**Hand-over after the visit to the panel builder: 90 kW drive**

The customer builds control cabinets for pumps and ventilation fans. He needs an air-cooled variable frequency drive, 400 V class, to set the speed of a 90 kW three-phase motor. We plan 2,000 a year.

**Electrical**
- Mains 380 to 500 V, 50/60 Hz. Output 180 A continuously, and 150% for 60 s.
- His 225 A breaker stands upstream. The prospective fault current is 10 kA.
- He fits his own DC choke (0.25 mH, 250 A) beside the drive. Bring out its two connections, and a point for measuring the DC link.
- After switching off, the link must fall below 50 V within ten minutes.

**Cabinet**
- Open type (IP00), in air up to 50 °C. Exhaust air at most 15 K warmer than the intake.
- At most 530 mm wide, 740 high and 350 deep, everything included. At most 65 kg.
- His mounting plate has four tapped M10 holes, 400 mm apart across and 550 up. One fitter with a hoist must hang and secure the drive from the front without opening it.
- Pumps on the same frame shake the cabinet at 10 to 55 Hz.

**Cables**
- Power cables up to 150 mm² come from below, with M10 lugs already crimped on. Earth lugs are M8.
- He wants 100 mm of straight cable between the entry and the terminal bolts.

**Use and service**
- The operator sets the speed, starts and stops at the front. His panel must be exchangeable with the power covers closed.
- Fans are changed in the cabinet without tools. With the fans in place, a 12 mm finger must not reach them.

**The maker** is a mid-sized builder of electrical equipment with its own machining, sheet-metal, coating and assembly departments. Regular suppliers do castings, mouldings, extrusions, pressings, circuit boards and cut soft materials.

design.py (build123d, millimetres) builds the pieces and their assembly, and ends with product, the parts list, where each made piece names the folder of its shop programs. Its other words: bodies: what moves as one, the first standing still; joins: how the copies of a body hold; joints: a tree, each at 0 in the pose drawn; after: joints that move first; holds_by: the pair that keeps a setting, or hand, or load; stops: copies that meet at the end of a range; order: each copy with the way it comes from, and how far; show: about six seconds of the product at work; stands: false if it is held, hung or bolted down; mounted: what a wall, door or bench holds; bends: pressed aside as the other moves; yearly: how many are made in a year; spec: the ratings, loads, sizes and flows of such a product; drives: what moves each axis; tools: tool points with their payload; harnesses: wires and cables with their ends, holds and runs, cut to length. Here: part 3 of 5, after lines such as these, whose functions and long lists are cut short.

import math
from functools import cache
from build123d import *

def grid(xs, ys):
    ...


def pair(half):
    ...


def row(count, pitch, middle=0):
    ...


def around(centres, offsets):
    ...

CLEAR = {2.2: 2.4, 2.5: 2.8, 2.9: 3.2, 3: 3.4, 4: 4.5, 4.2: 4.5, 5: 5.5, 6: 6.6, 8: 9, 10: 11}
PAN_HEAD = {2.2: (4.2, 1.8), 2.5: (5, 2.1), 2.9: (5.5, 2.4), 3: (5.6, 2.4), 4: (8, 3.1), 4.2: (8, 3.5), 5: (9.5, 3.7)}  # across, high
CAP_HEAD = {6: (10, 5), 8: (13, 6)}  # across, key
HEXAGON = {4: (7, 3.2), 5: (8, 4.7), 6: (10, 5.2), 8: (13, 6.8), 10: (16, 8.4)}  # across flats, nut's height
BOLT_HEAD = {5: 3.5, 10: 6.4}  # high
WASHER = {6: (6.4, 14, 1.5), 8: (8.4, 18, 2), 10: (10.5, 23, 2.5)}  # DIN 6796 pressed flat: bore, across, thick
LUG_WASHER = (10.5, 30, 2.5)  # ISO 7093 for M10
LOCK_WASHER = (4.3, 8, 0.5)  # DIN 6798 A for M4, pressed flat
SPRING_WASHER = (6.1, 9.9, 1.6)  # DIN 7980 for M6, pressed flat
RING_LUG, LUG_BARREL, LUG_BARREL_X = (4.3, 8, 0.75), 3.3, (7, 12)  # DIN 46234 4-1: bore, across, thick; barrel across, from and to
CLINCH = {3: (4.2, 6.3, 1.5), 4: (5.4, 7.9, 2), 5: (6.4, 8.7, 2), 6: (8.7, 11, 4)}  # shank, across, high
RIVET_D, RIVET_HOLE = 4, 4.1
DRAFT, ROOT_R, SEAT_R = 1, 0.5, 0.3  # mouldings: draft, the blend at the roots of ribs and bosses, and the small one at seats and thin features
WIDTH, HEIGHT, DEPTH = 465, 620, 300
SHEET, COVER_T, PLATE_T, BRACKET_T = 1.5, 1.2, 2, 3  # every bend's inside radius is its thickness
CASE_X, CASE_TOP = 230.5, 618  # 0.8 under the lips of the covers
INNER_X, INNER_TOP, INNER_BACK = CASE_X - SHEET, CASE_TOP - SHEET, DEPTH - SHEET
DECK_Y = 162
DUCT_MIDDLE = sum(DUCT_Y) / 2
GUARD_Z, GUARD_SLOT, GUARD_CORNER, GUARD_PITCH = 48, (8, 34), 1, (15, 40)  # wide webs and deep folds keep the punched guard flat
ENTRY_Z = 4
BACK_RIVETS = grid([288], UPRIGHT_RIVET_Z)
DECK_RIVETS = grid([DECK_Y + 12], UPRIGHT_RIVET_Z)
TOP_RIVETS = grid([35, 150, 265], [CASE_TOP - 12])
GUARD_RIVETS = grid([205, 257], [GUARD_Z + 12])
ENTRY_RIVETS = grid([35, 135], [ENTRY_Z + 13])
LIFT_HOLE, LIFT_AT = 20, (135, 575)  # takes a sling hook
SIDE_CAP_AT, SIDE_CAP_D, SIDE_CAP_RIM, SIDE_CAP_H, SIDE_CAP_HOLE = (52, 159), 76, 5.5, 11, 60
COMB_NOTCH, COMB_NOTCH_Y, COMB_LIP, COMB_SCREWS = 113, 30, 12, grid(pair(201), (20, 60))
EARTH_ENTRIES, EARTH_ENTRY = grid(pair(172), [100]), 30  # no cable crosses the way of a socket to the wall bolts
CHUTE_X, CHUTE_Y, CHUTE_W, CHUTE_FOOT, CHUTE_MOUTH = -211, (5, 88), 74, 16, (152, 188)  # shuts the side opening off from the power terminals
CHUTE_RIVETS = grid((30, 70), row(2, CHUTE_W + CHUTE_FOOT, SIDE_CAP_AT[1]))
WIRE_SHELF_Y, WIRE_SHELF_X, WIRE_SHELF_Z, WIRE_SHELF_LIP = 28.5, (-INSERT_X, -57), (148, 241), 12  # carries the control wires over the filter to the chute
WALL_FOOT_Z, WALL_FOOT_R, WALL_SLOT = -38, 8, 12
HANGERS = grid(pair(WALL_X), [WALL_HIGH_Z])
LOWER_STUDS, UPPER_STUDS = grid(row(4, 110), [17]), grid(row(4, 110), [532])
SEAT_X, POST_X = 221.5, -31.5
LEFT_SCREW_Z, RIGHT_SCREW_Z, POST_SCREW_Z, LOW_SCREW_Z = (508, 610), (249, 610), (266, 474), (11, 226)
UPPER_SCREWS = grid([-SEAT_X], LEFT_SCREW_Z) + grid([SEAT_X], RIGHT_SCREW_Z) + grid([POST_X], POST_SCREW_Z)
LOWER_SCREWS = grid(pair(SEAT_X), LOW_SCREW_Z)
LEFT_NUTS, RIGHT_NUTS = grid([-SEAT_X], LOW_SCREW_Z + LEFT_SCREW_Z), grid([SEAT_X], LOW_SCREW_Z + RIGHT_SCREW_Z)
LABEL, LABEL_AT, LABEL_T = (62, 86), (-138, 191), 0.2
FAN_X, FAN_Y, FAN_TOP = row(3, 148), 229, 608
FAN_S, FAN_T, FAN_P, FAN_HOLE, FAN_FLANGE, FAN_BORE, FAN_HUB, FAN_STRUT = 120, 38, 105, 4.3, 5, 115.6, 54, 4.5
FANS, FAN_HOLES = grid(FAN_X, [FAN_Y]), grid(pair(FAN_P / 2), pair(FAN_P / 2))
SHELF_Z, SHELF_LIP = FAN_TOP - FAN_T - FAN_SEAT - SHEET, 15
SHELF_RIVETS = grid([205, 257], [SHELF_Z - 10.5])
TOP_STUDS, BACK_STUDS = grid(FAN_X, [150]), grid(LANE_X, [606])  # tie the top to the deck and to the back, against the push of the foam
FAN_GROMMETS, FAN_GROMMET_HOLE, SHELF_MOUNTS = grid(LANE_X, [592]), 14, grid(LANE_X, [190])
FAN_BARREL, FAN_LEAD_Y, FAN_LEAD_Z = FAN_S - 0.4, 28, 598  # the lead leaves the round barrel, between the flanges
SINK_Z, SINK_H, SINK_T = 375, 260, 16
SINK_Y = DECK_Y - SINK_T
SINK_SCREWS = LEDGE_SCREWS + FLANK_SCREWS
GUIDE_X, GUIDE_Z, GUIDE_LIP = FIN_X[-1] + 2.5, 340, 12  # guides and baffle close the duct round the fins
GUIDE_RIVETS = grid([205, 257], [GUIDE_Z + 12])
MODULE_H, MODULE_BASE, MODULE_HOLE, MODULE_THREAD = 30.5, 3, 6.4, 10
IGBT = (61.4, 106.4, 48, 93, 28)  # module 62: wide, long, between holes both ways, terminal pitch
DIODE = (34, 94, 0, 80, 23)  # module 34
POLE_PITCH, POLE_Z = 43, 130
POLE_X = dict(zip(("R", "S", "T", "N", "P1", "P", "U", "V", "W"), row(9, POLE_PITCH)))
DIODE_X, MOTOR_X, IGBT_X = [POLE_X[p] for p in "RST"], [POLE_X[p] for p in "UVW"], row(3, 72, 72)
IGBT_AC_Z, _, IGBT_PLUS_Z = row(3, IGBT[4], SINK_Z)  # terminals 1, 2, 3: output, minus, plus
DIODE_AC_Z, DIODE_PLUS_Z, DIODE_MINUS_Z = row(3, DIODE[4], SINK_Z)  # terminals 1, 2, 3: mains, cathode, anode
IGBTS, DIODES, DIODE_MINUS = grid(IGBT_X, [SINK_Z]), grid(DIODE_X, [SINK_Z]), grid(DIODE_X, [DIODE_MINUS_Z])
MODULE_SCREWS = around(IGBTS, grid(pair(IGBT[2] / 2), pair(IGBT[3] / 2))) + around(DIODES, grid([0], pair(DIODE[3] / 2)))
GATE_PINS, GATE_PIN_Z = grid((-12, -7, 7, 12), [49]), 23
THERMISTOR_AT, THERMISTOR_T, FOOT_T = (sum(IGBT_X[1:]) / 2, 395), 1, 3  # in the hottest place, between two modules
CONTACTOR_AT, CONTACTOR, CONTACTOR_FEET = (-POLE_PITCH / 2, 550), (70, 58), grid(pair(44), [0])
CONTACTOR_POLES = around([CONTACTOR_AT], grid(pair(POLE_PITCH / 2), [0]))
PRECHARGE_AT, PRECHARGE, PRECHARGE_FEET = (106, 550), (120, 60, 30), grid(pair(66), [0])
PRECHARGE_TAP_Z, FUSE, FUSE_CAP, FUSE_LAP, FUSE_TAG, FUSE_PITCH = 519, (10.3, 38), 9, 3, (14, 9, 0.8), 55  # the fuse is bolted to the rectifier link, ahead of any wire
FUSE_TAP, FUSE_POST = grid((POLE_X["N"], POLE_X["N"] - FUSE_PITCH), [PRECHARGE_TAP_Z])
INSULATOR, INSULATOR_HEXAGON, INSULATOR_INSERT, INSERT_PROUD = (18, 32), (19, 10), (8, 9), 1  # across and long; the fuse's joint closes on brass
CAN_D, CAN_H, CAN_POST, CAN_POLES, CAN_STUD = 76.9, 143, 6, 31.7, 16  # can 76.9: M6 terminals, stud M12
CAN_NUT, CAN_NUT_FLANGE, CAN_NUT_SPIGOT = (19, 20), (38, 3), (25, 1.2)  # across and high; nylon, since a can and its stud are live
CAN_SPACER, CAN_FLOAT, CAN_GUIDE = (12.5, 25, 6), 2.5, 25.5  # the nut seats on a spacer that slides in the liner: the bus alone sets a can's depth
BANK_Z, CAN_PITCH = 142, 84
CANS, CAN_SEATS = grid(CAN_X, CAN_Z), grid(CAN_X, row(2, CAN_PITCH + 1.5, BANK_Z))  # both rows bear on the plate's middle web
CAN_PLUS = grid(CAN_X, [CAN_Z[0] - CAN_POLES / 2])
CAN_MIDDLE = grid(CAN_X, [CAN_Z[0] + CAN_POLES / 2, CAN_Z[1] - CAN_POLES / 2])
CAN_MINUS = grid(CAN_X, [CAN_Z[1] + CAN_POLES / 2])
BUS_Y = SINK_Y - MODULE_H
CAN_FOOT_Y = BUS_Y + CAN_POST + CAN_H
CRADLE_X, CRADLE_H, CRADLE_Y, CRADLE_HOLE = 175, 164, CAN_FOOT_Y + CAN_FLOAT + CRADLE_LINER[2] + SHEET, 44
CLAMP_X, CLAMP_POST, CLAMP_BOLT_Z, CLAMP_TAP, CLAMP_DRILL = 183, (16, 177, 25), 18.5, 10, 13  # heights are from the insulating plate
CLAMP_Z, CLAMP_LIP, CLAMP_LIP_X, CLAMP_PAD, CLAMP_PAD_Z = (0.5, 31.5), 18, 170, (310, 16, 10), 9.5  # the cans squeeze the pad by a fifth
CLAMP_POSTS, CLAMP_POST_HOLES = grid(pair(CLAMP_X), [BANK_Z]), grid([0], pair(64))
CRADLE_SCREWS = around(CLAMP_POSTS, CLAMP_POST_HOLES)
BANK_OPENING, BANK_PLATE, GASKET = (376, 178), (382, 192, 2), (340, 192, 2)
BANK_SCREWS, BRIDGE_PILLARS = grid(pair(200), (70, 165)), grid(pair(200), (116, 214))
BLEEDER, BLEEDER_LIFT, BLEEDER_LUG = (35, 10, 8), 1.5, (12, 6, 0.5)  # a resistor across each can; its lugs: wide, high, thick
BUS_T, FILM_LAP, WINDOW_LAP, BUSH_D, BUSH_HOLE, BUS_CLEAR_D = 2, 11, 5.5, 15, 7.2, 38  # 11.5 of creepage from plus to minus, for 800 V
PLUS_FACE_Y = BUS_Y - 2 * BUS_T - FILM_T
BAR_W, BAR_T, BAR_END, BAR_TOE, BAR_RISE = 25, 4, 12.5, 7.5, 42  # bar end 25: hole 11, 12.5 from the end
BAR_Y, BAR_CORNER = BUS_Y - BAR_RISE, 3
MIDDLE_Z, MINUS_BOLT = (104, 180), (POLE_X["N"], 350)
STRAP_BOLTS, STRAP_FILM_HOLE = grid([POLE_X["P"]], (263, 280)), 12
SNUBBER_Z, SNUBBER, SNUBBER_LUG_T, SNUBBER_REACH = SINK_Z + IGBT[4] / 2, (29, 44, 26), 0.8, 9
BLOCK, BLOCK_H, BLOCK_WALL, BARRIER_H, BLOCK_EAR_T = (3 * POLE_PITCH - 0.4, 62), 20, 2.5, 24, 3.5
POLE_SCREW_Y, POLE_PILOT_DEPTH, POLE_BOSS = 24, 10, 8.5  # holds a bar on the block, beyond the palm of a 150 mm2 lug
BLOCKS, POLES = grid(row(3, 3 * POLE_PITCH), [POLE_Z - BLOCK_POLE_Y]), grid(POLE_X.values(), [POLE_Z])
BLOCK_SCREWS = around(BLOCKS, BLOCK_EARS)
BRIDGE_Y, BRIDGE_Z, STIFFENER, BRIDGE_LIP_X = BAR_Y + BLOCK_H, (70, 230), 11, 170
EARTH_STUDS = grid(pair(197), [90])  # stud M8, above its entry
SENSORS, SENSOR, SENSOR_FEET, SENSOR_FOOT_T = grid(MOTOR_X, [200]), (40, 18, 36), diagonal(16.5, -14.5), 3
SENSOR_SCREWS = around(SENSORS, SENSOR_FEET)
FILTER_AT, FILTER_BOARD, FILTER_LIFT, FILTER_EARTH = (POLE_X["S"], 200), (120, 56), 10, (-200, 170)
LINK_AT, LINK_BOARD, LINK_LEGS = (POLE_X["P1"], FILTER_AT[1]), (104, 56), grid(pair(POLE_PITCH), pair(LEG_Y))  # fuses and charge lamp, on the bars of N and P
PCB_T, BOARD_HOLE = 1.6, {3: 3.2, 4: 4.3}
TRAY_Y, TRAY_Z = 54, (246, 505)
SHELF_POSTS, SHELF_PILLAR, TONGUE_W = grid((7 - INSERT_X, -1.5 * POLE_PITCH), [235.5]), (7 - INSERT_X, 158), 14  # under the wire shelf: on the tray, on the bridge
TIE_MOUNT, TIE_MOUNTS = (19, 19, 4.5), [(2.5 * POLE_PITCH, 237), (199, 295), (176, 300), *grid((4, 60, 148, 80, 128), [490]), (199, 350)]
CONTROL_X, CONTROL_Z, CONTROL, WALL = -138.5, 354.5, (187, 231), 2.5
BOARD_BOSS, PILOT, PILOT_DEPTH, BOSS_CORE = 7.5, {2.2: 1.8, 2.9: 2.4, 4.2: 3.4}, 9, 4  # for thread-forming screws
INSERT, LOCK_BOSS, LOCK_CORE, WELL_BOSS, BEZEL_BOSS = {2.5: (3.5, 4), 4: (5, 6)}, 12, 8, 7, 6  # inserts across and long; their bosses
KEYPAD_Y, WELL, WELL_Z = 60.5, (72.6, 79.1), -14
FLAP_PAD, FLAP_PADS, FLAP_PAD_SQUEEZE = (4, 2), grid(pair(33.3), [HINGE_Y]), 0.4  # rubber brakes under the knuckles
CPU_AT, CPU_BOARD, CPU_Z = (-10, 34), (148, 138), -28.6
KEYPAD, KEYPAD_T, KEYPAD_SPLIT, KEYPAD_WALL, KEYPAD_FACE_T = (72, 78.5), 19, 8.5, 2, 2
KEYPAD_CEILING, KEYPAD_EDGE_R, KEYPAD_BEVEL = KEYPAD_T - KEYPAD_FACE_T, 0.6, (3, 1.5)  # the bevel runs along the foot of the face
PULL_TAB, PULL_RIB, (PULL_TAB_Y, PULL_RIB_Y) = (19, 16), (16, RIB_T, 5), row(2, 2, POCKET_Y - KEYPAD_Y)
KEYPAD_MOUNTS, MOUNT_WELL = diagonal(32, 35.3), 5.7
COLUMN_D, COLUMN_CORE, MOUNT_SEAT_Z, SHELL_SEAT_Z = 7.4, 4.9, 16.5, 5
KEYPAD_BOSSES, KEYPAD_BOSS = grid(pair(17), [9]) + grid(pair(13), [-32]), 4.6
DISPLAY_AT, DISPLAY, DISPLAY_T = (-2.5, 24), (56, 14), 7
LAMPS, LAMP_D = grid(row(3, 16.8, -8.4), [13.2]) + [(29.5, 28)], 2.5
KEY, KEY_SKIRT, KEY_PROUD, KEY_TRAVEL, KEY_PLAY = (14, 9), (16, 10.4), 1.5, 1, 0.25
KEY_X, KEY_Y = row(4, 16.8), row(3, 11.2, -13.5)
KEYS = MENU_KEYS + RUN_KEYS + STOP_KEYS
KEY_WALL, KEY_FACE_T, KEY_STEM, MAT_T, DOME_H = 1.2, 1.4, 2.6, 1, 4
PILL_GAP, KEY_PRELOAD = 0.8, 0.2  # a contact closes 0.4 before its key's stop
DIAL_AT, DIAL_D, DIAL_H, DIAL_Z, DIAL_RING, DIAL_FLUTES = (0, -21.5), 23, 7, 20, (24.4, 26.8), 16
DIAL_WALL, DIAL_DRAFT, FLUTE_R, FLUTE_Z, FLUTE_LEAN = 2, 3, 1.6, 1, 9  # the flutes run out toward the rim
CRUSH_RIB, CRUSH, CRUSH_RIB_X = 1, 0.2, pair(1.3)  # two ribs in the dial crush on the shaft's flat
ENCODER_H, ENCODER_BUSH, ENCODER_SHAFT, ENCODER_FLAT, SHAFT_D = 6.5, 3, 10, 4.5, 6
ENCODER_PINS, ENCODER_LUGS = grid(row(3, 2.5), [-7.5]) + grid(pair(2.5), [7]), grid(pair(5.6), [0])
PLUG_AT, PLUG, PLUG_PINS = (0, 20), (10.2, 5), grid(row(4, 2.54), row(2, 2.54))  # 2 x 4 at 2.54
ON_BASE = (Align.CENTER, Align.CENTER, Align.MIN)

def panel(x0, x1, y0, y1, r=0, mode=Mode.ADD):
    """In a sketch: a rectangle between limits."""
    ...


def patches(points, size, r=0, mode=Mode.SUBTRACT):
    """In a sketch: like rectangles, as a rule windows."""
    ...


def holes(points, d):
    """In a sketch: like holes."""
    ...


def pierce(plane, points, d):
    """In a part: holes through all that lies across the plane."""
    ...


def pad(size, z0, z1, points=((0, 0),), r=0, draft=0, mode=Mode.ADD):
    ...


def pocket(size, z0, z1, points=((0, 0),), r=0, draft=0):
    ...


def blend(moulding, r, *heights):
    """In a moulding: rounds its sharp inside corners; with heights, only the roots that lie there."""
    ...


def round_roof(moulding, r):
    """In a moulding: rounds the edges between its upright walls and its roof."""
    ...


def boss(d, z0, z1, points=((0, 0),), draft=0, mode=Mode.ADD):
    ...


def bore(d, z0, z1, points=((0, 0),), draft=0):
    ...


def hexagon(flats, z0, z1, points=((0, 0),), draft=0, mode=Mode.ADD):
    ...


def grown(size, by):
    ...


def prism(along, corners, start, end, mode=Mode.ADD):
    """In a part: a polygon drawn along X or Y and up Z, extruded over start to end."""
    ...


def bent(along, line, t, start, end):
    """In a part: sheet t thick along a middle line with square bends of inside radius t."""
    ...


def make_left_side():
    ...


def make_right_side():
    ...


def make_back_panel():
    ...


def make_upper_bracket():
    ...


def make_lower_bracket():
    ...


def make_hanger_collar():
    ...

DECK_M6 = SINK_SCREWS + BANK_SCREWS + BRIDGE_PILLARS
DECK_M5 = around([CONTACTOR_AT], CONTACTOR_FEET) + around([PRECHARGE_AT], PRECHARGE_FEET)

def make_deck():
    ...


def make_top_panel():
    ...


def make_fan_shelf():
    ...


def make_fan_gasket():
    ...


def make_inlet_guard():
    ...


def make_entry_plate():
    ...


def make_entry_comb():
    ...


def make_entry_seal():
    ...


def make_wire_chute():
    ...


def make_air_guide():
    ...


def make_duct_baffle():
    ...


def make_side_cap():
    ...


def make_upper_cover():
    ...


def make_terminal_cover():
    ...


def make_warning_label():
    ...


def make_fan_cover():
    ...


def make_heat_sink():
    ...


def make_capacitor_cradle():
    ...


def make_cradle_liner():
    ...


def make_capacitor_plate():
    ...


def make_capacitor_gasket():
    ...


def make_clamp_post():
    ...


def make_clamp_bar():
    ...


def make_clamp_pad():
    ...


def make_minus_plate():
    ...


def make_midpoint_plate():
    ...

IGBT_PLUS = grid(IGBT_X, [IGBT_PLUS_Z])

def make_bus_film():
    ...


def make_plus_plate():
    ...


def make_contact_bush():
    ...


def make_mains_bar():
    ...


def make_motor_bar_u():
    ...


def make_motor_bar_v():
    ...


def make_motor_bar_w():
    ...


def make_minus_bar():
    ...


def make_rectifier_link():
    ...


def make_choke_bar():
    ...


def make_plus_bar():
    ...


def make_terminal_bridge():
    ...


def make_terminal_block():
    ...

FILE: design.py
# ======== Keypad

def make_keypad_front():
    tab_z, foot, (run, drop) = KEYPAD_SPLIT + KEYPAD_FACE_T, -KEYPAD[1] / 2, KEYPAD_BEVEL
    with BuildPart() as shell:
        pad(KEYPAD, KEYPAD_SPLIT, KEYPAD_T, r=2, draft=DRAFT)
        prism("Y", [(foot, KEYPAD_T + drop), (foot, KEYPAD_T - drop), (foot + 2 * run, KEYPAD_T + drop)], *pair(KEYPAD[0]), Mode.SUBTRACT)
        fillet(shell.edges().group_by(Axis.Z)[-1].sort_by(Axis.Y)[0], run)
        round_roof(shell, KEYPAD_EDGE_R)
        pad(PULL_TAB, KEYPAD_SPLIT, tab_z, [(0, PULL_TAB_Y)], r=1, draft=DRAFT)
        pad(PULL_RIB, tab_z, tab_z + PULL_RIB[2], [(0, PULL_RIB_Y)], draft=DRAFT)
        pocket(grown(KEYPAD, -KEYPAD_WALL), KEYPAD_SPLIT, KEYPAD_CEILING, r=0.8, draft=DRAFT)
        boss(COLUMN_D, KEYPAD_CEILING, KEYPAD_SPLIT, KEYPAD_MOUNTS, DRAFT / 2)
        boss(KEYPAD_BOSS, KEYPAD_CEILING, KEYPAD_SPLIT, KEYPAD_BOSSES, DRAFT)
        boss(DIAL_RING[1], KEYPAD_T, DIAL_Z, [DIAL_AT])
        bore(DIAL_RING[0], KEYPAD_T, DIAL_Z, [DIAL_AT])
        bore(PILOT[2.2], KEYPAD_SPLIT, KEYPAD_CEILING, KEYPAD_BOSSES, DRAFT / 2)
        bore(COLUMN_CORE, KEYPAD_SPLIT, MOUNT_SEAT_Z - KEYPAD_WALL, KEYPAD_MOUNTS, DRAFT / 2)
        blend(shell, ROOT_R)
        bore(MOUNT_WELL, KEYPAD_T, MOUNT_SEAT_Z, KEYPAD_MOUNTS, DRAFT / 2)
        blend(shell, SEAT_R, MOUNT_SEAT_Z)
        with BuildSketch(Plane.XY.offset(KEYPAD_CEILING)):
            patches(KEYS, grown(KEY, KEY_PLAY), 1.5, Mode.ADD)
            patches([DISPLAY_AT], grown(DISPLAY, 0.1), 0.6, Mode.ADD)
        extrude(amount=KEYPAD_FACE_T, mode=Mode.SUBTRACT)
        bore(LAMP_D, KEYPAD_CEILING, KEYPAD_T, LAMPS)
        bore(7.4, KEYPAD_CEILING, KEYPAD_T, [DIAL_AT])
        bore(CLEAR[2.5], KEYPAD_SPLIT, MOUNT_SEAT_Z, KEYPAD_MOUNTS)
    return shell.part


def make_keypad_back():
    with BuildPart() as shell:
        pad(KEYPAD, KEYPAD_SPLIT, 0, r=2, draft=DRAFT)
        fillet(shell.edges().group_by(Axis.Z)[0], 1.5)
        pocket(grown(KEYPAD, -KEYPAD_WALL), KEYPAD_SPLIT, KEYPAD_FACE_T, r=0.8, draft=DRAFT)
        boss(COLUMN_D, KEYPAD_FACE_T, KEYPAD_SPLIT, KEYPAD_MOUNTS, DRAFT / 2)
        boss(COLUMN_D, KEYPAD_FACE_T, KEYPAD_SPLIT - PCB_T, KEYPAD_BOSSES, DRAFT / 2)  # these clamp the board to the front
        bore(COLUMN_CORE, KEYPAD_SPLIT, KEYPAD_FACE_T, KEYPAD_MOUNTS, DRAFT / 2)
        blend(shell, ROOT_R)
        bore(COLUMN_CORE, 0, SHELL_SEAT_Z, KEYPAD_BOSSES, DRAFT / 2)
        blend(shell, SEAT_R, SHELL_SEAT_Z)
        bore(CLEAR[2.5], 0, KEYPAD_SPLIT, KEYPAD_MOUNTS)
        bore(CLEAR[2.2], 0, KEYPAD_SPLIT, KEYPAD_BOSSES)
        pocket(grown(PLUG, 0.5), 0, KEYPAD_FACE_T, [PLUG_AT], r=1)
    return shell.part


def make_keypad_board():
    with BuildPart() as board:
        with BuildSketch():
            RectangleRounded(*grown(KEYPAD, -2.5), 1.5)
            patches(KEYPAD_MOUNTS, (COLUMN_D + 1, COLUMN_D + 1), 1.5)
            holes(KEYPAD_BOSSES, CLEAR[2.2])
            holes(around([DIAL_AT], ENCODER_PINS), 1)
            with Locations(*around([DIAL_AT], ENCODER_LUGS)):
                SlotOverall(2.6, 1.6, rotation=90, mode=Mode.SUBTRACT)
        extrude(amount=PCB_T)
    return board.part


def make_display_window():
    with BuildPart() as window:
        pad(DISPLAY, 0, KEYPAD_FACE_T, r=0.5)
        pad(grown(DISPLAY, 1), 0, -1, r=3)
    return window.part


def make_key_mat():
    with BuildPart() as dome:
        with BuildSketch(Plane.XZ):  # a thin cone carries the contact, whose carbon pill is drawn as part of the mat
            Polygon((2.9, 0), (3.4, 0), (3.4, MAT_T), (2, 2.6), (2, DOME_H), (0, DOME_H), (0, PILL_GAP), (1.5, PILL_GAP), (1.6, 2.2), (2.9, 0.7), align=None)
        revolve(axis=Axis.Z)
    with BuildPart() as mat:
        with BuildSketch():
            panel(*pair(KEYPAD[0] / 2 - 2.5), KEY_Y[0] - 5.4, KEY_Y[2] + 6, r=1.5)
            patches(KEYPAD_BOSSES[:2], (8.4, 12), 2, Mode.ADD)  # two ears locate it on the shell's bosses
            holes(KEYPAD_BOSSES[:2], KEYPAD_BOSS - 0.2)
            patches([DIAL_AT], (32, 21), 2)
            holes(KEYS, 6.4)
        extrude(amount=MAT_T)
        with Locations(*KEYS):
            add(dome.part)
    return mat.part


KEY_Z = KEYPAD_SPLIT + MAT_T + KEY_TRAVEL


@cache
def make_key():
    shoulder, top = KEYPAD_CEILING - KEY_Z, KEYPAD_T + KEY_PROUD - KEY_Z
    with BuildPart() as key:
        pad(KEY_SKIRT, 0, shoulder, r=1.5, draft=DRAFT)
        pad(KEY, shoulder, top, r=1.3, draft=DRAFT)
        fillet(key.edges().group_by(Axis.Z)[-1], 0.5)
        pocket(grown(KEY_SKIRT, -KEY_WALL), 0, shoulder - KEY_WALL, r=0.8, draft=DRAFT)
        pocket(grown(KEY, -KEY_WALL), shoulder - KEY_WALL, top - KEY_FACE_T, r=0.7, draft=DRAFT)
        boss(KEY_STEM, top - KEY_FACE_T, KEYPAD_SPLIT + DOME_H - KEY_PRELOAD - KEY_Z, draft=DRAFT)
        blend(key, KEY_WALL / 4)
    return key.part


def make_dial():
    ceiling, flat = KEYPAD_SPLIT + ENCODER_H + ENCODER_SHAFT - DIAL_Z, ENCODER_FLAT - SHAFT_D / 2
    with BuildPart() as dial:
        boss(DIAL_D, 0, DIAL_H, draft=DIAL_DRAFT)
        fillet(dial.edges().group_by(Axis.Z)[-1], 1)
        with PolarLocations(DIAL_D / 2 + FLUTE_R, DIAL_FLUTES, start_angle=180 / DIAL_FLUTES):
            with Locations(Location((0, 0, FLUTE_Z), (0, -FLUTE_LEAN, 0))):
                Cylinder(FLUTE_R, DIAL_H, align=ON_BASE, mode=Mode.SUBTRACT)
        bore(DIAL_D - 2 * DIAL_WALL, 0, ceiling, draft=DIAL_DRAFT)
        boss(SHAFT_D + 2.6, ceiling, 0, draft=DRAFT)
        pocket((SHAFT_D + 3, 3), 0, ceiling, [(0, flat + 2.7)], draft=DRAFT)
        blend(dial, ROOT_R, ceiling)
        with BuildSketch():  # tight on the encoder's flatted 6 mm shaft
            Circle(SHAFT_D / 2 - 0.02)
            panel(-SHAFT_D, SHAFT_D, flat, SHAFT_D, mode=Mode.SUBTRACT)
        extrude(amount=ceiling, mode=Mode.SUBTRACT)
        blend(dial, SEAT_R, ceiling)
        boss(CRUSH_RIB, ceiling, 1, grid(CRUSH_RIB_X, [flat - CRUSH + CRUSH_RIB / 2]), DRAFT / 2)
    return dial.part


# ======== Bought units

@cache
def make_fan_frame():
    with BuildPart() as frame:
        for z in (0, FAN_T - FAN_FLANGE):
            pad((FAN_S, FAN_S), z, z + FAN_FLANGE, r=6)
        boss(FAN_BARREL, 0, FAN_T)
        bore(FAN_BORE, 0, FAN_T)
        boss(FAN_HUB, 0, FAN_STRUT)
        for strut in ((FAN_BORE + 1, 4.6), (4.6, FAN_BORE + 1)):
            pad(strut, 0, FAN_STRUT)
        boss(FAN_HUB - 10, FAN_STRUT, FAN_T - 4)  # stator and bearing tube
        bore(FAN_HOLE, 0, FAN_T, FAN_HOLES)
    return frame.part


@cache
def make_fan_rotor():
    low, high, tip = FAN_STRUT + 0.4, FAN_T - 0.5, FAN_BORE / 2 - 1.5
    with BuildPart() as blade:
        for r, lean in ((FAN_HUB / 2 - 4, 48), (tip + 2, 28)):
            c, s = math.cos(math.radians(lean)), math.sin(math.radians(lean))
            half = 0.4 * (high - low) / s
            with BuildSketch(Plane((r, 0, (low + high) / 2), (0, c, s), (1, 0, 0))):
                with BuildLine():
                    ThreePointArc((-half, 0), (0, half * 0.14 + 1.3), (half, 0))
                    ThreePointArc((half, 0), (0, half * 0.14), (-half, 0))
                make_face()
        loft()
        boss(2 * tip, low, high, mode=Mode.INTERSECT)
    with BuildPart() as rotor:
        boss(FAN_HUB, low, high)
        fillet(rotor.edges().group_by(Axis.Z)[-1], 2)
        with PolarLocations(0, 5):
            add(blade.part)
        bore(FAN_HUB - 9.8, low, FAN_T - 3.8)
    return rotor.part


@cache
def make_module_base(module):
    wide, long, holes_x, holes_y, _ = module
    with BuildPart() as base:
        pad((wide, long), 0, MODULE_BASE, r=3)
        bore(MODULE_HOLE, 0, MODULE_BASE, grid(set(pair(holes_x / 2)), pair(holes_y / 2)))
    return base.part


@cache
def make_module_case(module):
    wide, _, _, holes_y, pitch = module
    with BuildPart() as case:
        pad((wide - 1, holes_y - 14), MODULE_BASE, MODULE_H - 1, r=2)
        if module == IGBT:
            pad((32, 14), MODULE_BASE, GATE_PIN_Z, [(0, holes_y / 2 - 1)])
        bore(6, MODULE_H - 1, MODULE_H - 1 - MODULE_THREAD, grid([0], row(3, pitch)))
    return case.part


@cache
def make_module_terminals(module):
    wide, pitch = module[0], module[4]
    with BuildPart() as terminals:
        pad((wide / 2, 0.55 * pitch), MODULE_H - 1, MODULE_H, grid([0], row(3, pitch)))
        bore(6, MODULE_H - 1, MODULE_H, grid([0], row(3, pitch)))
        if module == IGBT:
            pad((0.5, 2.8), GATE_PIN_Z, MODULE_H, GATE_PINS)
    return terminals.part


@cache
def make_capacitor_can():
    with BuildPart() as can:
        boss(CAN_D, 0, CAN_H)
        fillet(can.edges().filter_by(GeomType.CIRCLE), 2)
        boss(12, 0, -CAN_STUD)
        bore(16, CAN_H, CAN_H - 5, grid([0], pair(CAN_POLES / 2)))
    return can.part


@cache
def make_capacitor_terminals():
    with BuildPart() as terminals:
        boss(16, CAN_H - 5, CAN_H + CAN_POST, grid([0], pair(CAN_POLES / 2)))
        bore(6, CAN_H + CAN_POST, CAN_H + CAN_POST - MODULE_THREAD, grid([0], pair(CAN_POLES / 2)))
    return terminals.part


@cache
def make_capacitor_nut():
    with BuildPart() as nut:
        hexagon_head(*CAN_NUT)
        boss(CAN_NUT_FLANGE[0], 0, CAN_NUT_FLANGE[1])
        boss(CAN_NUT_SPIGOT[0], 0, -CAN_NUT_SPIGOT[1])
        bore(12, -CAN_NUT_SPIGOT[1], CAN_STUD + 1)
    return nut.part


@cache
def make_snubber_case():
    with BuildPart() as case:
        pad(SNUBBER, 4, 4 + SNUBBER[2], [(SNUBBER_REACH + SNUBBER[0] / 2, 0)], r=1)
    return case.part


@cache
def make_snubber_lugs():
    upright = SNUBBER_REACH - SNUBBER_LUG_T / 2
    with BuildPart() as lugs:
        for y in pair(IGBT[4] / 2):
            bent("X", [(-7, SNUBBER_LUG_T / 2), (upright, SNUBBER_LUG_T / 2), (upright, 16)], SNUBBER_LUG_T, *row(2, 14, y))
        pierce(Plane.XY, grid([0], pair(IGBT[4] / 2)), CLEAR[6])
    return lugs.part


def make_contactor():
    top, poles = DECK_Y - BAR_Y, grid(pair(POLE_PITCH / 2), [0])
    with BuildPart() as contactor:
        pad(CONTACTOR, 0, top - 3, r=8)
        pad((2 * CONTACTOR_FEET[1][0] + 14, 24), 0, FOOT_T, r=5)
        pad((3, 40), top - 3, top + 12)
        boss(20, top - 3, top, poles)
        bore(8, top, top - 12, poles)
        bore(CLEAR[5], 0, FOOT_T, CONTACTOR_FEET)
    return contactor.part


def make_precharge_resistor():
    with BuildPart() as resistor:
        pad(PRECHARGE, 0, PRECHARGE[2])
        fillet(resistor.edges().filter_by(Axis.X).group_by(Axis.Z)[-1], 3)
        pad((2 * PRECHARGE_FEET[1][0] + 12, PRECHARGE[1]), 0, FOOT_T, r=3)
        bore(CLEAR[5], 0, FOOT_T, PRECHARGE_FEET)
    return resistor.part

def on_fuse_axis(x):
    return Location((x, 0, FUSE[0] / 2), (0, 90, 0))


def make_precharge_fuse():
    with BuildPart() as fuse:
        with Locations(on_fuse_axis(0)):
            Cylinder(FUSE[0] / 2 - FUSE_TAG[2], FUSE[1] - 2 * FUSE_LAP)
    return fuse.part


@cache
def make_fuse_cap():
    tube = make_precharge_fuse()
    with BuildPart() as cap:
        with Locations(on_fuse_axis((FUSE[1] - FUSE_CAP) / 2)):
            Cylinder(FUSE[0] / 2, FUSE_CAP)
        add(tube, mode=Mode.SUBTRACT)
        with BuildSketch():
            panel(FUSE[1] / 2 - FUSE_LAP / 2, FUSE[1] / 2 + FUSE_TAG[0], *pair(FUSE_TAG[1] / 2), 2)
            holes([(FUSE_PITCH / 2, 0)], CLEAR[4])
        extrude(amount=FUSE_TAG[2])
    return cap.part


def make_fuse_insulator():
    high, (across, long) = INSULATOR[1], INSULATOR_INSERT
    with BuildPart() as insulator:
        boss(INSULATOR[0], INSERT_PROUD, high - INSERT_PROUD)
        hexagon(INSULATOR_HEXAGON[0], *row(2, INSULATOR_HEXAGON[1], high / 2))
        bore(across, 0, long)
        bore(across, high, high - long)
    return insulator.part


@cache
def make_balancing_resistor():
    with BuildPart() as resistor:
        pad(BLEEDER, BLEEDER_LIFT, BLEEDER_LIFT + BLEEDER[2], r=1)
    return resistor.part


@cache
def make_resistor_lugs():
    wide, high, t = BLEEDER_LUG
    with BuildPart() as lugs:
        for side in pair(1):
            toe, upright = side * (CAN_POLES + wide) / 2, side * (BLEEDER[1] + t) / 2
            bent("Y", [(toe, t / 2), (upright, t / 2), (upright, high)], t, *pair(wide / 2))
        pierce(Plane.XY, grid([0], pair(CAN_POLES / 2)), CLEAR[6])
    return lugs.part


@cache
def make_current_sensor():
    with BuildPart() as sensor:
        pad(SENSOR, 0, SENSOR[2], r=2)
        pad((SENSOR[0], 38), 0, SENSOR_FOOT_T, r=2)
        pocket((BAR_W + 1, SENSOR[1]), BLOCK_H - 1, BLOCK_H + BAR_T + 1)
        pocket((10.2, 6), SENSOR[2], SENSOR[2] - 5.2)  # JST XH 3 socket
        bore(CLEAR[3], 0, SENSOR_FOOT_T, SENSOR_FEET)
    return sensor.part


def make_thermistor():
    with BuildPart() as probe:
        pad((9, 22), 0, THERMISTOR_T, [(0, 6.5)], r=4)
        pad((5, 11), THERMISTOR_T, 5, [(0, 11.5)], r=1)
        bore(4.3, 0, THERMISTOR_T)
    return probe.part


def make_encoder_body():
    with BuildPart() as body:
        pad((12, 13.2), 0, ENCODER_H, r=0.8)
        boss(7, ENCODER_H, ENCODER_H + ENCODER_BUSH)
        pad((6.6, 15.6), 1.2, 1.8)
        pad((0.8, 0.4), 1.5, -3.5, ENCODER_PINS)
        pad((0.6, 2.1), 0, -3, ENCODER_LUGS)
        bore(5.1, ENCODER_H - 3, ENCODER_H + ENCODER_BUSH)
    return body.part


def make_encoder_shaft():
    shoulder, end = ENCODER_H + ENCODER_BUSH + 0.2, ENCODER_H + ENCODER_SHAFT
    with BuildPart() as shaft:
        boss(5, ENCODER_H - 2.8, shoulder)
        boss(SHAFT_D, shoulder, end)
        pocket((SHAFT_D, SHAFT_D), end, DIAL_Z - KEYPAD_SPLIT, [(0, ENCODER_FLAT)])
        chamfer(shaft.edges().group_by(Axis.Z)[-1], 0.4)
    return shaft.part


def make_display_case():
    with BuildPart() as case:
        pad(DISPLAY, 0, DISPLAY_T)
        add(make_display_segments(), mode=Mode.SUBTRACT)
    return case.part


@cache
def make_display_segments():
    digits, mask = grid(row(5, 11), [0]), DISPLAY_T - 1
    with BuildPart() as segments:
        pad(grown(DISPLAY, -1), 0, mask)
        pad((4.2, 1.3), mask, DISPLAY_T + 0.3, around(digits, grid([0], row(3, 5))))
        pad((1.3, 4.4), mask, DISPLAY_T + 0.3, around(digits, grid(pair(2.9), pair(2.5))))
    return segments.part


def make_keypad_socket():
    with BuildPart() as socket:
        pad(PLUG, 0, KEYPAD_SPLIT - PCB_T)
        pocket((0.7, 0.7), 0, 6, PLUG_PINS)
    return socket.part


def make_keypad_header():
    top = WELL_Z - CPU_Z - PCB_T
    with BuildPart() as header:
        pad(PLUG, 0, top - 0.4)
        pad((0.64, 0.64), top - 0.4, top + 5, PLUG_PINS)
    return header.part


@cache
def make_light_pipe():
    with BuildPart() as pipe:
        boss(LAMP_D + 0.06, 0, -9)
        boss(LAMP_D + 0.7, 0, 0.4)
    return pipe.part


@cache
def make_flap_pad():
    with BuildPart() as rubber:
        boss(FLAP_PAD[0], 0, FLAP_PAD[1])
    return rubber.part


@cache
def make_tie_mount():
    with BuildPart() as mount:
        pad(TIE_MOUNT, 0, 1.5, r=2)
        pad((6, 9), 1.5, TIE_MOUNT[2])
        pocket((6, 4), 1.5, 3.2)
    return mount.part


@cache
def make_grommet(hole, inside, outside, t, lip, skin=0):
    with BuildPart() as grommet:
        boss(outside, 0, lip)
        boss(outside, -t, -t - lip)
        fillet(grommet.edges().filter_by(GeomType.CIRCLE), 0.4 * lip)
        boss(hole, 0, -t)
        bore(inside, -t - lip, lip - skin)
    return grommet.part


# ======== Fasteners

@cache
def make_pan_screw(m, length, point=False):
    head, high = PAN_HEAD[m]
    with BuildPart() as screw:
        boss(head, 0, high)
        fillet(screw.edges().group_by(Axis.Z)[-1], 0.5 * high)
        for slot in ((0.5 * head, 0.12 * head), (0.12 * head, 0.5 * head)):
            pocket(slot, high, 0.4 * high)
        boss(m, 0, -length + 0.8 * m * point)
        if point:
            boss(m, -length + 0.8 * m, -length, draft=26)
    return screw.part


@cache
def make_cap_screw(m, length):
    head, key = CAP_HEAD[m]
    with BuildPart() as screw:
        boss(head, 0, m)
        chamfer(screw.edges().group_by(Axis.Z)[-1], m / 12)
        hexagon(key, m, 0.45 * m, mode=Mode.SUBTRACT)
        boss(m, 0, -length)
    return screw.part


def hexagon_head(flats, high):
    """In a part: a hexagon with its corners chamfered at 30 degrees on both faces."""
    face, rim = 0.46 * flats, 0.6 * flats
    drop = (rim - face) * math.tan(math.radians(30))
    with BuildSketch(Plane.XZ) as section:
        Polygon((0, 0), (face, 0), (rim, drop), (rim, high - drop), (face, high), (0, high), align=None)
    revolve(section.sketch, Axis.Z)
    hexagon(flats, 0, high, mode=Mode.INTERSECT)


@cache
def make_bolt(m, length):
    with BuildPart() as bolt:
        hexagon_head(HEXAGON[m][0], BOLT_HEAD[m])
        boss(m, 0, -length)
    return bolt.part


@cache
def make_nut(m):
    with BuildPart() as nut:
        hexagon_head(*HEXAGON[m])
        bore(m, 0, HEXAGON[m][1])
    return nut.part


@cache
def make_ring(inside, outside, high):
    """A washer, insert or clinch standoff."""
    with BuildPart() as ring:
        boss(outside, 0, high)
        bore(inside, 0, high)
    return ring.part


def make_insert(m):
    return make_ring(m, INSERT[m][0], -INSERT[m][1])


@cache
def make_ring_lug():
    hole, across, t = RING_LUG
    with BuildPart() as lug:
        with BuildSketch():
            Circle(across / 2)
            panel(0, LUG_BARREL_X[0] + 0.6, *pair(1.4))
            holes([(0, 0)], hole)
        extrude(amount=t)
        with BuildSketch(Plane.YZ.offset(LUG_BARREL_X[0])):
            with Locations((0, LUG_BARREL / 2)):
                Circle(LUG_BARREL / 2)
                Circle(LUG_BARREL / 2 - t, mode=Mode.SUBTRACT)
        extrude(amount=LUG_BARREL_X[1] - LUG_BARREL_X[0])
    return lug.part


@cache
def make_clinch_nut(m):
    shank, body, high = CLINCH[m]
    with BuildPart() as nut:
        boss(body, 0, high)
        boss(shank, 0, -0.9)
        bore(m, -0.9, high)
    return nut.part


@cache
def make_stud(m, length):
    with BuildPart() as stud:
        boss(m, 0, length)
        chamfer(stud.edges().group_by(Axis.Z)[-1], 0.6)
    return stud.part


@cache
def make_pillar(m, flats, length, stud):
    with BuildPart() as pillar:
        hexagon(flats, 0, length)
        boss(m, 0, -stud)
        bore(m, length, length - 2 * m)
    return pillar.part


@cache
def make_rivet(grip):
    with BuildPart() as rivet:
        boss(8, 0, 1.3)
        fillet(rivet.edges().group_by(Axis.Z)[-1], 1)
        boss(RIVET_D, 0, -grip)
        boss(5.8, -grip, -grip - RIVET_D, draft=12)
        bore(2.4, 1.3, 0.5)
    return rivet.part


# ======== Places

def in_case(x, y, z):
    """Heights count from the lower edge of the case; the wall foot reaches below it."""
    return [x, y, z - WALL_FOOT_Z]


def front(y, at=(0, 0)):
    """At (x, z) and the depth y, facing the front."""
    return Location(Vector(in_case(at[0], y, at[1])), (90, 0, 0))


def rear(y, at):
    return Location(Vector(in_case(at[0], y, at[1])), (-90, 0, 0))


def level(z, at=(0, 0), turn=0):
    return Location(Vector(in_case(*at, z)), (0, turn, 0))


def atop(z, at=(0, 0), turn=0):
    """From another place: so far along its Z."""
    return Location((*at, z), (0, turn, 0))


def sideways(x):
    return level(0) * Location(Plane.YZ.offset(x))


def on_sides(points):
    """At (y, z) on the left and then the right side, facing outward."""
    return [level(z, (s * CASE_X, y), s * 90) for s in pair(1) for y, z in points]


def in_control(z=0, at=(0, 0), turn=0):
    return front(0, (CONTROL_X, CONTROL_Z)) * atop(z, at, turn)


def in_keypad(z=0, at=(0, 0), turn=0):
    return in_control(WELL_Z, (0, KEYPAD_Y)) * atop(z, at, turn)


CASE_RIVETS = BACK_RIVETS + DECK_RIVETS + TOP_RIVETS + SHELF_RIVETS + GUARD_RIVETS + GUIDE_RIVETS
COVER_NUTS = LEFT_NUTS + RIGHT_NUTS + grid([POST_X], POST_SCREW_Z)
BAR_FACE_Y, TRAY_BACK_Y, BANK_Y = BAR_Y - BAR_T, TRAY_Y + PLATE_T, DECK_Y - SHEET
FILTER, LINK = (front(BAR_FACE_Y - FILTER_LIFT, at) for at in (FILTER_AT, LINK_AT))
FUSE_PLACE = front(BAR_FACE_Y, (FUSE_TAP[0] - FUSE_PITCH / 2, PRECHARGE_TAP_Z))
COMB_Z, SHELF_POST_H, SHELF_PILLAR_H = ENTRY_Z + PLATE_T, TRAY_Y - LOCK_WASHER[2] - WIRE_SHELF_Y, BRIDGE_Y - WIRE_SHELF_Y
BRIDGE_PILLAR_H, TRAY_PILLAR_H = BANK_Y - BRIDGE_Y - PLATE_T, SINK_Y - TRAY_BACK_Y
INSULATOR_Y = BAR_FACE_Y + INSULATOR[1]
FUSE_POST_H = DECK_Y - LOCK_WASHER[2] - INSULATOR_Y
TOP_JOINTS = [level(INNER_TOP - SHEET, at, 180) for at in TOP_STUDS] + [front(INNER_BACK - SHEET, at) for at in BACK_STUDS]
CLAMP_Y = BANK_Y - BANK_PLATE[2]
CLAMPS = [front(CLAMP_Y, (0, BANK_Z)) * Rot(Z=turn) * Pos(Y=-CLAMP_POST[1] / 2) * Rot(X=90) for turn in (0, 180)]  # below and above the cans, facing outward
# Bolted joints that carry current: the depth of the face under the washer, and the place
CAN_JOINTS = [(PLUS_FACE_Y - BLEEDER_LUG[2], at) for at in CAN_MIDDLE + CAN_MINUS + CAN_PLUS]
LINK_JOINTS = [(PLUS_FACE_Y - SNUBBER_LUG_T, at) for at in IGBTS + IGBT_PLUS] + [(BUS_Y - BUS_T - BAR_T, at) for at in DIODE_MINUS]
BAR_JOINTS = ([(PLUS_FACE_Y - BAR_T, at) for at in STRAP_BOLTS] + [(BUS_Y - BUS_T - BAR_T, MINUS_BOLT)]
              + [(BUS_Y - BAR_T, at) for at in grid(DIODE_X, (DIODE_PLUS_Z, DIODE_AC_Z)) + grid(IGBT_X, [IGBT_AC_Z])])
LEAD_JOINTS = [(BRIDGE_Y, FILTER_EARTH), (BAR_FACE_Y - FUSE_TAG[2], FUSE_POST), (BAR_FACE_Y, (POLE_X["P1"], PRECHARGE_TAP_Z))]
LUGS = [front(y, at) * Rot(Z=turn) for (y, at), turn in zip(LEAD_JOINTS, (90, 270, 0))]

if __name__ == "__main__":
    assembly = Compound(children=[
        front(DEPTH) * make_back_panel(),  # Back panel-1
        sideways(-CASE_X) * make_left_side(),  # Left side-1
        sideways(INNER_X) * make_right_side(),  # Right side-1
        level(INNER_TOP) * make_top_panel(),  # Top panel-1
        front(DECK_Y + SHEET) * make_deck(),  # Deck-1
        level(SHELF_Z) * make_fan_shelf(),  # Fan shelf-1
        level(GUARD_Z) * make_inlet_guard(),  # Inlet guard-1
        level(ENTRY_Z) * make_entry_plate(),  # Entry plate-1
        level(COMB_Z) * make_entry_comb(),  # Entry comb-1
        level(COMB_Z + SHEET) * make_entry_seal(),  # Entry seal-1
        *[level(COMB_Z + SHEET, at) * make_clinch_nut(4) for at in COMB_SCREWS],  # Comb nut
        *[level(ENTRY_Z, at, 180) * make_pan_screw(4, 8) for at in COMB_SCREWS],  # Comb screw
        level(SIDE_CAP_AT[1], (CHUTE_X, 0), -90) * make_wire_chute(),  # Wire chute-1
        *[place * make_rivet(2 * SHEET) for place in on_sides(CHUTE_RIVETS)[:len(CHUTE_RIVETS)]],  # Chute rivet
        front(INNER_BACK) * make_upper_bracket(),  # Upper bracket-1
        front(INNER_BACK) * make_lower_bracket(),  # Lower bracket-1
        front(INNER_BACK, (0, GUIDE_Z)) * make_duct_baffle(),  # Duct baffle-1
        *[level(GUIDE_Z, (0, DUCT_MIDDLE)) * Rot(Z=turn) * make_air_guide() for turn in (0, 180)],  # Air guide
        *[front(DEPTH, at) * make_stud(6, 12) for at in LOWER_STUDS + UPPER_STUDS],  # Bracket stud
        *[front(INNER_BACK - BRACKET_T, at) * make_nut(6) for at in LOWER_STUDS + UPPER_STUDS],  # Bracket nut
        *[front(DEPTH, at) * make_hanger_collar() for at in HANGERS],  # Hanger collar
        *[level(CASE_TOP, at, 180) * make_stud(4, 8) for at in TOP_STUDS],  # Top stud
        *[front(DEPTH, at) * make_stud(4, 8) for at in BACK_STUDS],  # Back stud
        *[place * make_ring(*LOCK_WASHER) for place in TOP_JOINTS],  # Top washer
        *[place * atop(LOCK_WASHER[2]) * make_nut(4) for place in TOP_JOINTS],  # Top nut
        *[place * make_rivet(2 * SHEET) for place in on_sides(CASE_RIVETS)],  # Case rivet
        *[place * make_rivet(SHEET + PLATE_T) for place in on_sides(ENTRY_RIVETS)],  # Entry rivet
        *[rear(COVER_T + SHEET, at) * make_clinch_nut(4) for at in COVER_NUTS],  # Cover nut
        *[rear(DECK_Y + SHEET, at) * make_clinch_nut(6) for at in DECK_M6],  # Deck nut M6
        *[rear(DECK_Y + SHEET, at) * make_clinch_nut(5) for at in DECK_M5],  # Deck nut M5
        front(DECK_Y + SHEET, FUSE_POST) * make_stud(4, 8),  # Deck stud-1
        *[level(ENTRY_Z, at, 180) * make_grommet(EARTH_ENTRY, 24, 37, PLATE_T, 2.2, 0.8) for at in EARTH_ENTRIES],  # Entry grommet
        *[place * make_grommet(LIFT_HOLE, 15, 25, SHEET, 2, 0.8) for place in on_sides([LIFT_AT])],  # Lifting hole grommet
        *[front(DECK_Y, at) * make_grommet(FAN_GROMMET_HOLE, 10, 18, SHEET, 2) for at in FAN_GROMMETS],  # Deck grommet
        on_sides([SIDE_CAP_AT])[0] * make_side_cap(),  # Side cap-1

        front(COVER_T) * make_upper_cover(),  # Upper cover-1
        front(COVER_T) * make_terminal_cover(),  # Terminal cover-1
        front(0, LABEL_AT) * make_warning_label(),  # Warning label-1
        *[front(0, at) * make_ring(*LOCK_WASHER) for at in UPPER_SCREWS + LOWER_SCREWS],  # Cover washer
        *[front(-LOCK_WASHER[2], at) * make_pan_screw(4, 8) for at in UPPER_SCREWS + LOWER_SCREWS],  # Cover screw
        *[level(SHELF_Z + SHEET, at) * make_fan_gasket() for at in FANS],  # Fan gasket
        *[level(FAN_TOP, at, 180) * make_fan_frame() for at in FANS],  # Fan frame
        *[level(FAN_TOP, at, 180) * make_fan_rotor() for at in FANS],  # Fan rotor
        *[level(CASE_TOP, at) * make_fan_cover() for at in FANS],  # Fan cover

        front(DECK_Y, (0, SINK_Z)) * make_heat_sink(),  # Heat sink-1
        *[front(SINK_Y, at) * make_cap_screw(6, 25) for at in SINK_SCREWS],  # Sink screw
        *[front(SINK_Y, at) * make_module_base(IGBT) for at in IGBTS],  # IGBT base
        *[front(SINK_Y, at) * make_module_case(IGBT) for at in IGBTS],  # IGBT case
        *[front(SINK_Y, at) * make_module_terminals(IGBT) for at in IGBTS],  # IGBT terminals
        *[front(SINK_Y, at) * make_module_base(DIODE) for at in DIODES],  # Diode base
        *[front(SINK_Y, at) * make_module_case(DIODE) for at in DIODES],  # Diode case
        *[front(SINK_Y, at) * make_module_terminals(DIODE) for at in DIODES],  # Diode terminals
        *[front(SINK_Y - MODULE_BASE, at) * make_ring(*SPRING_WASHER) for at in MODULE_SCREWS],  # Module washer
        *[front(SINK_Y - MODULE_BASE - SPRING_WASHER[2], at) * make_cap_screw(6, 14) for at in MODULE_SCREWS],  # Module screw
        front(SINK_Y, THERMISTOR_AT) * make_thermistor(),  # Thermistor-1
        front(SINK_Y - THERMISTOR_T, THERMISTOR_AT) * make_pan_screw(4, 8),  # Thermistor screw-1
        front(DECK_Y, CONTACTOR_AT) * make_contactor(),  # Contactor-1
        front(DECK_Y, PRECHARGE_AT) * make_precharge_resistor(),  # Precharge resistor-1
        *[front(DECK_Y - FOOT_T, at) * make_pan_screw(5, 10) for at in DECK_M5],  # Deck screw
        front(DECK_Y, FUSE_POST) * make_ring(*LOCK_WASHER),  # Post washer-1
        rear(INSULATOR_Y, FUSE_POST) * make_pillar(4, 7, FUSE_POST_H, 6),  # Fuse post-1
        front(INSULATOR_Y, FUSE_POST) * make_fuse_insulator(),  # Fuse insulator-1
        *[place * make_ring(4, *INSULATOR_INSERT) for place in (front(INSULATOR_Y, FUSE_POST), rear(BAR_FACE_Y, FUSE_POST))],  # Insulator insert
        FUSE_PLACE * make_precharge_fuse(),  # Precharge fuse-1
        *[FUSE_PLACE * Rot(Z=turn) * make_fuse_cap() for turn in (0, 180)],  # Fuse cap
        front(BAR_FACE_Y - FUSE_TAG[2], FUSE_TAP) * make_ring(*LOCK_WASHER),  # Fuse washer-1
        front(BAR_FACE_Y - FUSE_TAG[2] - LOCK_WASHER[2], FUSE_TAP) * make_pan_screw(4, 6),  # Fuse screw-1

        front(CRADLE_Y, (0, BANK_Z)) * make_capacitor_cradle(),  # Capacitor cradle-1
        front(CRADLE_Y - SHEET, (0, BANK_Z)) * make_cradle_liner(),  # Cradle liner-1
        front(BANK_Y, (0, BANK_Z)) * make_capacitor_plate(),  # Capacitor plate-1
        front(BANK_Y + GASKET[2], (0, BANK_Z)) * make_capacitor_gasket(),  # Capacitor gasket-1
        *[front(CLAMP_Y, at) * make_clamp_post() for at in CLAMP_POSTS],  # Clamp post
        *[rear(DECK_Y, at) * make_pan_screw(4, 12) for at in CRADLE_SCREWS],  # Cradle screw
        *[front(CAN_FOOT_Y, at) * make_capacitor_can() for at in CANS],  # Capacitor can
        *[front(CAN_FOOT_Y, at) * make_capacitor_terminals() for at in CANS],  # Capacitor terminals
        *[rear(CAN_FOOT_Y, at) * make_ring(*CAN_SPACER) for at in CANS],  # Capacitor spacer
        *[rear(CAN_FOOT_Y + CAN_SPACER[2] + CAN_NUT_SPIGOT[1], at) * make_capacitor_nut() for at in CANS],  # Capacitor nut
        *[place * make_clamp_bar() for place in CLAMPS],  # Clamp bar
        *[place * atop(0, (0, CLAMP_PAD_Z), 180) * make_clamp_pad() for place in CLAMPS],  # Clamp pad
        *[place * atop(PLATE_T, (x, CLAMP_BOLT_Z)) * make_bolt(5, 10) for place in CLAMPS for x in pair(CLAMP_X)],  # Clamp bolt
        *[front(BANK_Y, at) * make_cap_screw(6, 10) for at in BANK_SCREWS],  # Bank screw

        front(BUS_Y) * make_minus_plate(),  # Minus plate-1
        front(BUS_Y) * make_midpoint_plate(),  # Midpoint plate-1
        front(BUS_Y - BUS_T) * make_bus_film(),  # Bus film-1
        front(PLUS_FACE_Y + BUS_T) * make_plus_plate(),  # Plus plate-1
        *[front(BUS_Y, at) * make_contact_bush() for at in CAN_PLUS + IGBT_PLUS],  # Contact bush
        *[front(BUS_Y - BUS_T, at) * make_contact_bush() for at in IGBTS + CAN_MINUS + CAN_MIDDLE],  # Contact bush
        *[rear(PLUS_FACE_Y + BUS_T, at) * make_clinch_nut(6) for at in STRAP_BOLTS],  # Bus nut
        rear(BUS_Y, MINUS_BOLT) * make_clinch_nut(6),  # Bus nut-3
        *[front(PLUS_FACE_Y, (x, SNUBBER_Z)) * make_snubber_case() for x in IGBT_X],  # Snubber case
        *[front(PLUS_FACE_Y, (x, SNUBBER_Z)) * make_snubber_lugs() for x in IGBT_X],  # Snubber lugs
        *[front(PLUS_FACE_Y, at) * make_balancing_resistor() for at in CANS],  # Balancing resistor
        *[front(PLUS_FACE_Y, at) * make_resistor_lugs() for at in CANS],  # Resistor lugs
        *[front(y, at) * make_ring(*WASHER[6]) for y, at in CAN_JOINTS],  # Can washer
        *[front(y - WASHER[6][2], at) * make_cap_screw(6, 14) for y, at in CAN_JOINTS],  # Can screw
        *[front(y, at) * make_ring(*WASHER[6]) for y, at in LINK_JOINTS],  # Link washer
        *[front(y - WASHER[6][2], at) * make_cap_screw(6, 16) for y, at in LINK_JOINTS],  # Link screw

        *[front(BANK_Y, at) * make_pillar(6, 10, BRIDGE_PILLAR_H, 10) for at in BRIDGE_PILLARS],  # Bridge pillar
        front(BRIDGE_Y + PLATE_T) * make_terminal_bridge(),  # Terminal bridge-1
        *[front(BRIDGE_Y, at) * make_cap_screw(6, 12) for at in BRIDGE_PILLARS],  # Bridge screw
        *[front(BRIDGE_Y, at) * make_terminal_block() for at in BLOCKS],  # Terminal block
        *[front(BRIDGE_Y - BLOCK_EAR_T, at) * make_pan_screw(5, 8) for at in BLOCK_SCREWS],  # Block screw
        *[rear(BRIDGE_Y + PLATE_T, at) * make_clinch_nut(5) for at in BLOCK_SCREWS],  # Bridge nut
        *[rear(BRIDGE_Y + PLATE_T, at) * make_clinch_nut(3) for at in SENSOR_SCREWS],  # Sensor nut
        rear(BRIDGE_Y + PLATE_T, FILTER_EARTH) * make_clinch_nut(4),  # Filter earth nut-1
        rear(BRIDGE_Y + PLATE_T, SHELF_PILLAR) * make_clinch_nut(4),  # Shelf pillar nut-1
        *[front(BRIDGE_Y + PLATE_T, at) * make_stud(8, 20) for at in EARTH_STUDS],  # Earth stud
        *[front(BRIDGE_Y, at) * make_ring(*WASHER[8]) for at in EARTH_STUDS],  # Earth washer
        *[front(BRIDGE_Y - WASHER[8][2], at) * make_nut(8) for at in EARTH_STUDS],  # Earth nut
        *[rear(BAR_Y, at) * make_nut(10) for at in POLES],  # Terminal nut
        *[front(BUS_Y, (x, 0)) * make_mains_bar() for x in DIODE_X],  # Mains bar
        front(BUS_Y - BUS_T) * make_minus_bar(),  # Minus bar-1
        front(BUS_Y) * make_rectifier_link(),  # Rectifier link-1
        front(BAR_Y, (POLE_X["P1"], 0)) * make_choke_bar(),  # Choke bar-1
        front(PLUS_FACE_Y, (POLE_X["P"], 0)) * make_plus_bar(),  # Plus bar-1
        front(BUS_Y, (IGBT_X[0], 0)) * make_motor_bar_u(),  # Motor bar U-1
        front(BUS_Y, (IGBT_X[1], 0)) * make_motor_bar_v(),  # Motor bar V-1
        front(BUS_Y, (IGBT_X[2], 0)) * make_motor_bar_w(),  # Motor bar W-1
        *[front(BAR_FACE_Y, at) * make_pan_screw(4.2, 13, True) for at in around(POLES, [(0, POLE_SCREW_Y)])],  # Pole screw
        *[front(BRIDGE_Y, at) * make_current_sensor() for at in SENSORS],  # Current sensor
        *[front(BRIDGE_Y - SENSOR_FOOT_T, at) * make_pan_screw(3, 8) for at in SENSOR_SCREWS],  # Sensor screw
        *[front(y, at) * make_ring(*WASHER[6]) for y, at in BAR_JOINTS],  # Bar washer
        *[front(y - WASHER[6][2], at) * make_cap_screw(6, 14) for y, at in BAR_JOINTS],  # Bar screw
        *[front(BAR_FACE_Y, at) * make_ring(*WASHER[8]) for at in CONTACTOR_POLES],  # Contactor washer
        *[front(BAR_FACE_Y - WASHER[8][2], at) * make_cap_screw(8, 16) for at in CONTACTOR_POLES],  # Contactor screw
        *[front(BAR_FACE_Y, at) * make_ring(*LUG_WASHER) for at in POLES],  # Lug washer
        *[front(BAR_FACE_Y - LUG_WASHER[2], at) * make_ring(*WASHER[10]) for at in POLES],  # Terminal washer
        *[front(BAR_FACE_Y - LUG_WASHER[2] - WASHER[10][2], at) * make_bolt(10, 25) for at in POLES],  # Terminal bolt
